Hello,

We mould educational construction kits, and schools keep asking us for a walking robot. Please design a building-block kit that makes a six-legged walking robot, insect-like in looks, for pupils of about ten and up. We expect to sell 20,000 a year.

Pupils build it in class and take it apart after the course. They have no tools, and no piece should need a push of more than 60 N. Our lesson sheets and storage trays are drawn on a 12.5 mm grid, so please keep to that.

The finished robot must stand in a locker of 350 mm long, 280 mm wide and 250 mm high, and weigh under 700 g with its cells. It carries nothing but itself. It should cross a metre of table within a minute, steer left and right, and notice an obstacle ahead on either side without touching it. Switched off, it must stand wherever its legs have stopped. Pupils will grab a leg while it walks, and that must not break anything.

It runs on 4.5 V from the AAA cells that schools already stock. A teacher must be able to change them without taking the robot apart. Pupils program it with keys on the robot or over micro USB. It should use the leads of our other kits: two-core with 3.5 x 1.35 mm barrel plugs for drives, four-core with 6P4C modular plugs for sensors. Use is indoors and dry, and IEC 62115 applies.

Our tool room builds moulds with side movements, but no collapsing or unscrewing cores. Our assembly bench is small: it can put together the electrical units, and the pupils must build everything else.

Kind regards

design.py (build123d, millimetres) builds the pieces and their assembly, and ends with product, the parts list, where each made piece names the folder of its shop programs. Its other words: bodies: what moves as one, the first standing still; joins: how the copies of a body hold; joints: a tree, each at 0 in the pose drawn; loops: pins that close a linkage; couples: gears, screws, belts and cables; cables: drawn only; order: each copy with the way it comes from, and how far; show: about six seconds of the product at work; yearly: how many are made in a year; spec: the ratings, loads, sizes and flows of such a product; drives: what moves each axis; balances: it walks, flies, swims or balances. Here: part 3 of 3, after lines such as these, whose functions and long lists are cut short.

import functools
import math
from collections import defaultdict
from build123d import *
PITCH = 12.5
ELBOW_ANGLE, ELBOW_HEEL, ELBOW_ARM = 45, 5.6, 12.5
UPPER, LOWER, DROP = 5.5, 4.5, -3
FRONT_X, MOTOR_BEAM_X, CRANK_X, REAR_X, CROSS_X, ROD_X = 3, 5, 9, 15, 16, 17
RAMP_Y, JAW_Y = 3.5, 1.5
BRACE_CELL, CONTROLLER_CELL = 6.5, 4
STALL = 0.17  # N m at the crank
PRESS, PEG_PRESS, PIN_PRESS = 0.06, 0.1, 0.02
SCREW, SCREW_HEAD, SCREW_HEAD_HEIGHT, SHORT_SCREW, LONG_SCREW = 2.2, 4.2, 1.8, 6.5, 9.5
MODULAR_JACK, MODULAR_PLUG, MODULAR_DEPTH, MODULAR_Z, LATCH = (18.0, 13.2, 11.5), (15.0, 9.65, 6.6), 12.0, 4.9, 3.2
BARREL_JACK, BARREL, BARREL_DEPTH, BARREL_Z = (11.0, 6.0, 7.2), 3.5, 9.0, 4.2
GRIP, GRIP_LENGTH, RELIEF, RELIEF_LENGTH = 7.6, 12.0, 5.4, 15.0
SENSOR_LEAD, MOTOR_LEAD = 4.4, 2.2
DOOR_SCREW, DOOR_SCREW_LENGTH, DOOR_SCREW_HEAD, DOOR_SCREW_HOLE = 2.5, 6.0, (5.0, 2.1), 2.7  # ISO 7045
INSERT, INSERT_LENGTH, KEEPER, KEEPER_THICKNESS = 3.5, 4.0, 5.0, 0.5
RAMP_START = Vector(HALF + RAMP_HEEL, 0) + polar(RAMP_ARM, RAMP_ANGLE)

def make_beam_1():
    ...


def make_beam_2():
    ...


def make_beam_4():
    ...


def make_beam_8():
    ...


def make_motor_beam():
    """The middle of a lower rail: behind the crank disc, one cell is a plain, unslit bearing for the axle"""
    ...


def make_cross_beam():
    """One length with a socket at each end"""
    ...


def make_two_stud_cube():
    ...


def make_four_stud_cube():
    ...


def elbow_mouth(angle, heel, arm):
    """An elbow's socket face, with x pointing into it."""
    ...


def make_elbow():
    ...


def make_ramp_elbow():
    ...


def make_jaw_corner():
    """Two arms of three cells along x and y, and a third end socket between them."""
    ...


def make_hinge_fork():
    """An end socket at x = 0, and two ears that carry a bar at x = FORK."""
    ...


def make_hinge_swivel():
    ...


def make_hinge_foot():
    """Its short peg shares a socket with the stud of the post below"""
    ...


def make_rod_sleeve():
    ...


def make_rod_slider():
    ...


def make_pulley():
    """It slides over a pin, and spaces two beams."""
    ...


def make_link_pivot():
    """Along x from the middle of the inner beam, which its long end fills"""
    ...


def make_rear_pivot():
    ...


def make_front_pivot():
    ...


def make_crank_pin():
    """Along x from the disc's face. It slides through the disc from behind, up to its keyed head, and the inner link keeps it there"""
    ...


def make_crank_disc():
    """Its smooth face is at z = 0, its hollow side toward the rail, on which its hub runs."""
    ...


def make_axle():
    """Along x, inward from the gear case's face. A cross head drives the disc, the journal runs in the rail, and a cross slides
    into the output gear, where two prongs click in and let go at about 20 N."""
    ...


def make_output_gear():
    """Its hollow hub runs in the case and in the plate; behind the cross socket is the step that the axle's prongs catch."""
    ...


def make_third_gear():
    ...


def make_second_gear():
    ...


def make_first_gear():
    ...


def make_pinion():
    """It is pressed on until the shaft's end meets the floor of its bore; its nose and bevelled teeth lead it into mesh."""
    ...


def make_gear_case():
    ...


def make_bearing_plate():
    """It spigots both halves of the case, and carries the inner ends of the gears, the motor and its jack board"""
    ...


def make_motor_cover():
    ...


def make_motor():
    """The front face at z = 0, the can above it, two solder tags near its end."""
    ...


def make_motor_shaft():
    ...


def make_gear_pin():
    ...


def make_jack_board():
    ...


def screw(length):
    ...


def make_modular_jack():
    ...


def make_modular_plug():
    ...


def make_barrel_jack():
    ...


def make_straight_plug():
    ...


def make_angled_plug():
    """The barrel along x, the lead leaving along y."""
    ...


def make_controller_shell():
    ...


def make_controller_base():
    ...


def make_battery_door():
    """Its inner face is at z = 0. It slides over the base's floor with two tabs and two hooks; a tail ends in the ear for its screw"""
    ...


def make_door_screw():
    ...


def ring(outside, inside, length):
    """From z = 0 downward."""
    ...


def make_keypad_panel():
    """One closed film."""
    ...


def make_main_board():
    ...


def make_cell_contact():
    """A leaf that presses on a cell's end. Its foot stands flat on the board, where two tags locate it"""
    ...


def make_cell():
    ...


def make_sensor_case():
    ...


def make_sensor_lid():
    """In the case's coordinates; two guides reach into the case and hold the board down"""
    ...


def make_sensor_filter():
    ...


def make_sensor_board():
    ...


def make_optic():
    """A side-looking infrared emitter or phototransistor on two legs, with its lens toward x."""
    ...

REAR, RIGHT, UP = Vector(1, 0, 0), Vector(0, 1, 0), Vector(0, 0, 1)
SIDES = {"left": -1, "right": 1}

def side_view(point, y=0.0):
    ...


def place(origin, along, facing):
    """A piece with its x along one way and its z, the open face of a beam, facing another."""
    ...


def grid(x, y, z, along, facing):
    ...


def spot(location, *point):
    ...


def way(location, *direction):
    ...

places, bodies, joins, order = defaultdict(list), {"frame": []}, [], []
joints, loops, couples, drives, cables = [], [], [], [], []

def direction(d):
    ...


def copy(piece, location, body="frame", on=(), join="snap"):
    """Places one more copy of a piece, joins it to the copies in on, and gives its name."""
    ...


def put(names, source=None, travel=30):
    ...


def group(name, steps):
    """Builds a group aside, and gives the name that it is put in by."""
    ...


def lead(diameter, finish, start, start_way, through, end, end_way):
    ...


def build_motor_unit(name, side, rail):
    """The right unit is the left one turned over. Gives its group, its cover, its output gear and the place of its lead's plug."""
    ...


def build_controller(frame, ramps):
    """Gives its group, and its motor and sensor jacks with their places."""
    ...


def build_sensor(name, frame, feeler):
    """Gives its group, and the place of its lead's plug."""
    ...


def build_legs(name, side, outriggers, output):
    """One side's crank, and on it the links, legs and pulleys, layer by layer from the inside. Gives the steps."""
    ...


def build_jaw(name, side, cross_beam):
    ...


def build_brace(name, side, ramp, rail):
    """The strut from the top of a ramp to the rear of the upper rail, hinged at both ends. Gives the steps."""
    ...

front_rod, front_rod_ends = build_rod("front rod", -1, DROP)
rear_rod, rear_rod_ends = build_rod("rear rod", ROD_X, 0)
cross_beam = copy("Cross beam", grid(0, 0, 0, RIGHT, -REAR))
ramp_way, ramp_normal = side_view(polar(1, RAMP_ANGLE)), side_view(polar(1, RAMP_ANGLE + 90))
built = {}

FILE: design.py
for name, side in SIDES.items():
    out, lower_y, upper_y = RIGHT * side, side * LOWER, side * UPPER
    # lower rail with its motor
    low = [copy("Dark beam 4", grid(1, lower_y, DROP, REAR, out))]
    low.append(copy("Dark beam 8", grid(MOTOR_BEAM_X, lower_y, DROP, REAR, out), on=low[-1:]))
    low.append(copy("Dark beam 4", grid(13, lower_y, DROP, REAR, out), on=low[-1:]))
    unit, cover, output, motor_plug = build_motor_unit(name, side, low[1])
    # upper rail, and the three posts under it
    corner = copy("Four-stud cube", grid(0, upper_y, 0, REAR, UP), on=[cross_beam])
    high = [copy("White beam 8", grid(1, upper_y, 0, REAR, UP), on=[corner])]
    high.append(copy("White beam 8", grid(9, upper_y, 0, REAR, UP), on=[high[0], rear_rod_ends[name]]))
    nose = copy("Two-stud cube", grid(0, lower_y, DROP, REAR, out), on=[low[0], front_rod_ends[name]])
    post_foot = copy("Four-stud cube", grid(0, upper_y, DROP, UP, -REAR), on=[nose])
    front_post = copy("White beam 2", grid(0, upper_y, DROP + 1, UP, -REAR), on=[post_foot, corner])
    outriggers = [copy("White beam 2", grid(x, side * (UPPER + 1), DROP, -out, UP), on=[rail]) for x, rail in ((FRONT_X, low[0]), (REAR_X, low[2]))]
    post_cubes = [copy("Two-stud cube", grid(x, upper_y, DROP + 1, UP, out), on=[under]) for x, under in zip((FRONT_X, REAR_X), outriggers)]
    post_tops = [copy("White beam 1", grid(x, upper_y, DROP + 2, UP, out), on=[under, over]) for x, under, over in zip((FRONT_X, REAR_X), post_cubes, high)]
    # the controller's ramp
    heel = copy("Ramp elbow", grid(0.5, side * RAMP_Y, 0, REAR, -RIGHT), on=[cross_beam])
    ramp = [heel]
    for cell in (3.5, 7.5):
        ramp.append(copy("Grey beam 4", place(side_view(RAMP_START, side * RAMP_Y * PITCH) + ramp_way * cell * PITCH, -ramp_way, out), on=ramp[-1:]))
    # feeler and sensor
    feeler_place = grid(-1.5, upper_y, DROP, -REAR, -UP * side)
    feeler_elbow = copy("Elbow", feeler_place, on=[front_rod_ends[name]])
    mouth = feeler_place * elbow_mouth(ELBOW_ANGLE, ELBOW_HEEL, ELBOW_ARM)
    ahead = -way(mouth, 1, 0, 0)
    feeler = copy("White beam 2", mouth * Pos(-1.5 * PITCH, 0, 0), on=[feeler_elbow])
    sensor, sensor_plug = build_sensor(name, place(mouth.position + ahead * 2 * PITCH, ahead, ahead.cross(UP)), feeler)
    built[name] = dict(
        low=low, unit=unit, cover=cover, nose=nose, ramp=ramp, motor_plug=motor_plug, sensor_plug=sensor_plug,
        frame_steps=[*[put(piece, out) for piece in (post_foot, *outriggers)], *[put(piece, UP) for piece in (front_post, *post_cubes, *post_tops, corner, *high)]],
        ramp_group=group(f"{name} ramp", [put(heel), put(ramp[1], ramp_way), put(ramp[2], ramp_way)]),
        outer_steps=[
            *build_brace(name, side, ramp[2], high[1]), *build_legs(name, side, outriggers, output), *build_jaw(name, side, cross_beam),
            put(feeler_elbow, -REAR), put(feeler, ahead), put(sensor, ahead),
        ],
    )
left, right = built["left"], built["right"]
joins.append([left["cover"], right["cover"], "snap"])

# the rear cross member of the lower frame
rear_cross = [copy("Dark beam 2", grid(CROSS_X, -2.5, DROP, -RIGHT, REAR), on=[left["low"][2]])]
rear_cross.append(copy("Dark beam 1", grid(CROSS_X, -1.5, DROP, -RIGHT, REAR), on=rear_cross[-1:]))
rear_cross.append(copy("Two-stud cube", grid(CROSS_X, -0.5, DROP, RIGHT, REAR), on=rear_cross[-1:]))
rear_cross.append(copy("Dark beam 4", grid(CROSS_X, 0.5, DROP, RIGHT, REAR), on=[rear_cross[-1], right["low"][2]]))

controller_place = place(side_view(RAMP_START) + ramp_way * CONTROLLER_CELL * PITCH, ramp_way, ramp_normal)
controller, ports = build_controller(controller_place, left["ramp"][1:] + right["ramp"][1:])
saddle = group("saddle", [put(controller), put(left["ramp_group"], -RIGHT), put(right["ramp_group"], RIGHT)])
# No step closes more than two snaps: where a beam meets studs from two ways, its end socket takes one of them from the side.
order += [
    put(left["low"][0]), *[put(piece, REAR) for piece in left["low"][1:]],
    *[put(piece, RIGHT) for piece in (left["unit"], right["unit"], *rear_cross, *right["low"][1:])],
    *[put(piece, -REAR) for piece in (right["low"][0], left["nose"], right["nose"], front_rod)],
    *left["frame_steps"], *right["frame_steps"], put(rear_rod, REAR), put(cross_beam, -REAR),
    {"put": [saddle], "path": [[v * PITCH for v in direction(REAR)], [v * 4 * PITCH for v in direction(UP)]]},
    *left["outer_steps"], *right["outer_steps"],
]

# Supply: three AAA cells, 4.5 V, 1.5 A with both motors held, through a 1.1 A resettable fuse (it trips from 2.2 A), a reverse-polarity transistor and the on-off transistor on the main board.
#   Motor rail 4.5 V: DRV8833 bridge, 1.5 A a channel, limited to 0.8 A by a 0.25 ohm shunt; a two-core lead from port A to the right motor and from port B to the left.
#   The microcontroller reads both shunts, and stops a motor that draws over 0.45 A for a second: walking peaks at 0.35 A, a held motor draws 0.5 A even from cells at 1.1 V.
#   Logic rail 3.3 V, 100 mA, from a regulator: microcontroller, keys, lamps, buzzer; a four-core lead from port 1 to the right sensor and from port 2 to the left.
#   The on-off key switches both rails; there are no brakes, encoders or fans. USB carries data only, past an ESD suppressor.
# Each lead's way, in pitches, from its motor or sensor to the controller:
LEAD_WAYS = [
    [(10.4, 2.2, -5.2), (11.7, 2.1, -5.3), (12.9, 1.6, -4.3), (13.0, 1.3, -2.0), (12.5, 1.2, 0.2), (11.7, 1.3, 2.7), (10.9, 1.5, 4.7), (10.1, 1.6, 5.7), (9.2, 1.7, 6.0)],
    [(10.6, -2.2, -0.7), (11.7, -2.2, 0.2), (12.0, -2.0, 1.5), (11.5, -1.5, 3.1), (10.8, -0.2, 4.9), (10.0, 0.5, 5.8), (9.1, 0.8, 6.0)],
    [(-4.6, 8.0, -0.5), (-4.2, 7.9, 0.5), (-3.3, 7.7, 1.0), (-1.8, 7.3, 1.3), (1.0, 6.5, 1.7), (4.0, 5.5, 1.9), (6.4, 4.8, 2.2), (8.0, 4.4, 3.4), (9.2, 3.9, 4.9), (10.2, 3.4, 5.9), (11.1, 2.6, 6.7), (11.3, 1.6, 7.2), (10.8, 0.7, 7.0), (9.6, 0.1, 6.3), (8.6, -0.2, 5.8)],
    [(-4.8, -7.9, -0.4), (-4.4, -7.5, 1.0), (-3.2, -7.0, 1.8), (-0.7, -6.3, 2.0), (1.6, -5.7, 2.0), (4.2, -5.2, 1.9), (6.1, -4.7, 2.0), (7.7, -4.1, 2.6), (9.2, -3.5, 3.5), (10.4, -2.9, 4.6), (11.3, -2.5, 5.8), (11.6, -2.2, 6.7), (11.1, -2.0, 7.3), (10.2, -1.8, 7.1), (8.9, -1.6, 6.2)],
]
for (port, port_place), far, route in zip(ports, (right["motor_plug"], left["motor_plug"], right["sensor_plug"], left["sensor_plug"]), LEAD_WAYS):
    through = [Vector(p) * PITCH for p in route]
    if port.startswith("Barrel"):
        near = port_place * Pos(0, 0, BARREL_Z)
        plug = copy("Straight plug", near, on=[port], join="press")  # the jack's contact spring grips it
        lead(MOTOR_LEAD, "light grey rubber", spot(far, GRIP_LENGTH, RELIEF_LENGTH, 0), way(far, 0, 1, 0), through, spot(near, RELIEF_LENGTH, 0, 0), -ramp_way)
    else:
        plug, back = copy("Modular plug", port_place, on=[port]), (MODULAR_PLUG[0] - MODULAR_DEPTH, 0, MODULAR_Z)
        lead(SENSOR_LEAD, "light grey rubber", spot(far, *back), way(far, 1, 0, 0), through, spot(port_place, *back), -ramp_way)
    order.append(put(plug, ramp_way))


if __name__ == "__main__":
    beam_1, beam_2, beam_4, beam_8, optic = make_beam_1(), make_beam_2(), make_beam_4(), make_beam_8(), make_optic()

    def copies(piece, shape):
        return [at * shape for at in places[piece]]

    assembly = Compound(children=[
        *copies("White beam 8", beam_8),  # White beam 8
        *copies("Dark beam 8", make_motor_beam()),  # Dark beam 8
        *copies("Grey beam 4", beam_4),  # Grey beam 4
        *copies("Dark beam 4", beam_4),  # Dark beam 4
        *copies("White beam 2", beam_2),  # White beam 2
        *copies("Dark beam 2", beam_2),  # Dark beam 2
        *copies("White beam 1", beam_1),  # White beam 1
        *copies("Dark beam 1", beam_1),  # Dark beam 1
        *copies("Cross beam", make_cross_beam()),  # Cross beam
        *copies("Two-stud cube", make_two_stud_cube()),  # Two-stud cube
        *copies("Four-stud cube", make_four_stud_cube()),  # Four-stud cube
        *copies("Elbow", make_elbow()),  # Elbow
        *copies("Ramp elbow", make_ramp_elbow()),  # Ramp elbow
        *copies("Jaw corner", make_jaw_corner()),  # Jaw corner
        *copies("Hinge fork", make_hinge_fork()),  # Hinge fork
        *copies("Hinge swivel", make_hinge_swivel()),  # Hinge swivel
        *copies("Hinge foot", make_hinge_foot()),  # Hinge foot
        *copies("Rod sleeve", make_rod_sleeve()),  # Rod sleeve
        *copies("Rod slider", make_rod_slider()),  # Rod slider
        *copies("Pulley", make_pulley()),  # Pulley
        *copies("Link pivot", make_link_pivot()),  # Link pivot
        *copies("Front pivot", make_front_pivot()),  # Front pivot
        *copies("Rear pivot", make_rear_pivot()),  # Rear pivot
        *copies("Crank pin", make_crank_pin()),  # Crank pin
        *copies("Crank disc", make_crank_disc()),  # Crank disc
        *copies("Axle", make_axle()),  # Axle
        *copies("Gear case", make_gear_case()),  # Gear case
        *copies("Bearing plate", make_bearing_plate()),  # Bearing plate
        *copies("Motor cover", make_motor_cover()),  # Motor cover
        *copies("Output gear", make_output_gear()),  # Output gear
        *copies("Third gear", make_third_gear()),  # Third gear
        *copies("Second gear", make_second_gear()),  # Second gear
        *copies("First gear", make_first_gear()),  # First gear
        *copies("Pinion", make_pinion()),  # Pinion
        *copies("Gear pin", make_gear_pin()),  # Gear pin
        *copies("Motor", make_motor()),  # Motor
        *copies("Motor shaft", make_motor_shaft()),  # Motor shaft
        *copies("Jack board", make_jack_board()),  # Jack board
        *copies("Controller shell", make_controller_shell()),  # Controller shell
        *copies("Controller base", make_controller_base()),  # Controller base
        *copies("Battery door", make_battery_door()),  # Battery door
        *copies("Door screw", make_door_screw()),  # Door screw
        *copies("Retaining washer", ring(KEEPER, DOOR_SCREW - PRESS, KEEPER_THICKNESS)),  # Retaining washer
        *copies("Insert", ring(INSERT, DOOR_SCREW, INSERT_LENGTH)),  # Insert
        *copies("Keypad panel", make_keypad_panel()),  # Keypad panel
        *copies("Main board", make_main_board()),  # Main board
        *copies("Cell contact", make_cell_contact()),  # Cell contact
        *copies("Cell", make_cell()),  # Cell
        *copies("Sensor case", make_sensor_case()),  # Sensor case
        *copies("Sensor lid", make_sensor_lid()),  # Sensor lid
        *copies("Sensor filter", make_sensor_filter()),  # Sensor filter
        *copies("Sensor board", make_sensor_board()),  # Sensor board
        *copies("Infrared emitter", optic),  # Infrared emitter
        *copies("Phototransistor", optic),  # Phototransistor
        *copies("Modular jack", make_modular_jack()),  # Modular jack
        *copies("Modular plug", make_modular_plug()),  # Modular plug
        *copies("Barrel jack", make_barrel_jack()),  # Barrel jack
        *copies("Straight plug", make_straight_plug()),  # Straight plug
        *copies("Angled plug", make_angled_plug()),  # Angled plug
        *copies("Short screw", screw(SHORT_SCREW)),  # Short screw
        *copies("Long screw", screw(LONG_SCREW)),  # Long screw
    ])

WHITE, YELLOW, GREY, DARK, BLACK = "#f0f0ee plastic", "#f4d61c plastic", "#a6a6a6 plastic", "#535355 plastic", "#222224 plastic"
ACETAL = "acetal (POM)"
MOTOR = "brushed DC motor, size 130, 3 to 6 V, 1 A at stall on 4.5 V, knurled shaft"


def made(folder, finish, material="ABS"):
    return {"folder": folder, "material": material, "finish": finish}


def bought(name, finish, material, grams):
    return {"bought": name, "finish": finish, "material": material, "grams": grams}


product = {
    "name": "Six-legged snap-fit classroom robot",
    "yearly": 20000,
    "pieces": {
        "White beam 8": made("beam_8", WHITE),
        "Dark beam 8": made("motor_beam", DARK),
        "Grey beam 4": made("beam_4", GREY),
        "Dark beam 4": made("beam_4", DARK),
        "White beam 2": made("beam_2", WHITE),
        "Dark beam 2": made("beam_2", DARK),
        "White beam 1": made("beam_1", WHITE),
        "Dark beam 1": made("beam_1", DARK),
        "Cross beam": made("cross_beam", "#7c7c7c plastic"),
        "Two-stud cube": made("two_stud_cube", DARK),
        "Four-stud cube": made("four_stud_cube", BLACK),
        "Elbow": made("elbow", YELLOW),
        "Ramp elbow": made("ramp_elbow", YELLOW),
        "Jaw corner": made("jaw_corner", YELLOW),
        "Hinge fork": made("hinge_fork", YELLOW),
        "Hinge swivel": made("hinge_swivel", BLACK),
        "Hinge foot": made("hinge_foot", BLACK),
        "Rod sleeve": made("rod_sleeve", BLACK),
        "Rod slider": made("rod_slider", BLACK),
        "Pulley": made("pulley", YELLOW, ACETAL),
        "Link pivot": made("link_pivot", YELLOW, ACETAL),
        "Front pivot": made("front_pivot", YELLOW, ACETAL),
        "Rear pivot": made("rear_pivot", YELLOW, ACETAL),
        "Crank pin": made("crank_pin", YELLOW, ACETAL),
        "Crank disc": made("crank_disc", "#7c7c7c plastic"),
        "Axle": made("axle", YELLOW, ACETAL),
        "Gear case": made("gear_case", BLACK),
        "Bearing plate": made("bearing_plate", BLACK),
        "Motor cover": made("motor_cover", BLACK),
        "Output gear": made("output_gear", WHITE, ACETAL),
        "Third gear": made("third_gear", WHITE, "PA6"),
        "Second gear": made("second_gear", WHITE, ACETAL),
        "First gear": made("first_gear", WHITE, "PA6"),
        "Pinion": made("pinion", WHITE, ACETAL),
        "Gear pin": {"bought": "ISO2338 2x14"},
        "Motor": bought(MOTOR, "zinc steel", "steel", 16),
        "Motor shaft": bought(MOTOR, "steel", "steel", 0.9),
        "Jack board": made("jack_board", "green plastic", "FR4"),
        "Controller shell": made("controller_shell", YELLOW),
        "Controller base": made("controller_base", DARK),
        "Battery door": made("battery_door", DARK),
        "Door screw": {"bought": "ISO7045 M2.5x6"},
        "Retaining washer": bought("retaining washer for an M2.5 screw, 5 x 0.5", WHITE, "PA6", 0.01),
        "Insert": {"bought": "INSERT M2.5x4"},
        "Keypad panel": made("keypad_panel", BLACK, "PC"),
        "Main board": made("main_board", "green plastic", "FR4"),
        "Cell contact": made("cell_contact", "nickel", "phosphor bronze"),
        "Cell": {"bought": "CELL AAA"},
        "Sensor case": made("sensor_case", "#77777a plastic"),
        "Sensor lid": made("sensor_lid", "#c8c8c8 plastic"),

        "Sensor filter": made("sensor_filter", BLACK, "PC"),  # a black grade that passes infrared
        "Sensor board": made("sensor_board", "green plastic", "FR4"),
        "Infrared emitter": bought("side-looking infrared LED 940 nm, 1.3 V 50 mA", "clear", "epoxy", 0.1),
        "Phototransistor": bought("side-looking phototransistor 940 nm, 30 V", BLACK, "epoxy", 0.1),
        "Modular jack": bought("modular jack 6P4C for boards, with snap pegs, 1.5 A", BLACK, "PBT-GF30", 2.5),
        "Modular plug": bought("modular plug 6P4C on a four-core lead", DARK, "PC", 1.2),
        "Barrel jack": bought("barrel jack 3.5 x 1.35 for boards, 2 A", BLACK, "PBT-GF30", 1),
        "Straight plug": bought("straight barrel plug 3.5 x 1.35 on a two-core lead, 2 A", GREY, "PVC", 2),
        "Angled plug": bought("angled barrel plug 3.5 x 1.35 on a two-core lead, 2 A", GREY, "PVC", 2.5),
        "Short screw": {"bought": "TAPPING 2.2x6.5"},
        "Long screw": {"bought": "TAPPING 2.2x9.5"},
    },
    "bodies": bodies,
    "joins": joins,
    "joints": joints,
    "loops": loops,
    "couples": couples,
    "drives": drives,
    "balances": True,  # it walks, and stands without power at any crank angle
    "cables": cables,
    "order": order,
    "show": [
        {"move": {"left crank": -180}, "seconds": 0.8},
        {"move": {"left crank": -1260, "right crank": -1080}, "seconds": 3.4, "steady": True},
        {"move": {"left crank": -720, "right crank": -1440}, "seconds": 1.8, "steady": True},
    ],
    "spec": {
        "grams": 620,
        "volts": 4.5,
        "loads": [{"joint": f"{name} crank", "newton_metres": STALL} for name in SIDES],
    },
}
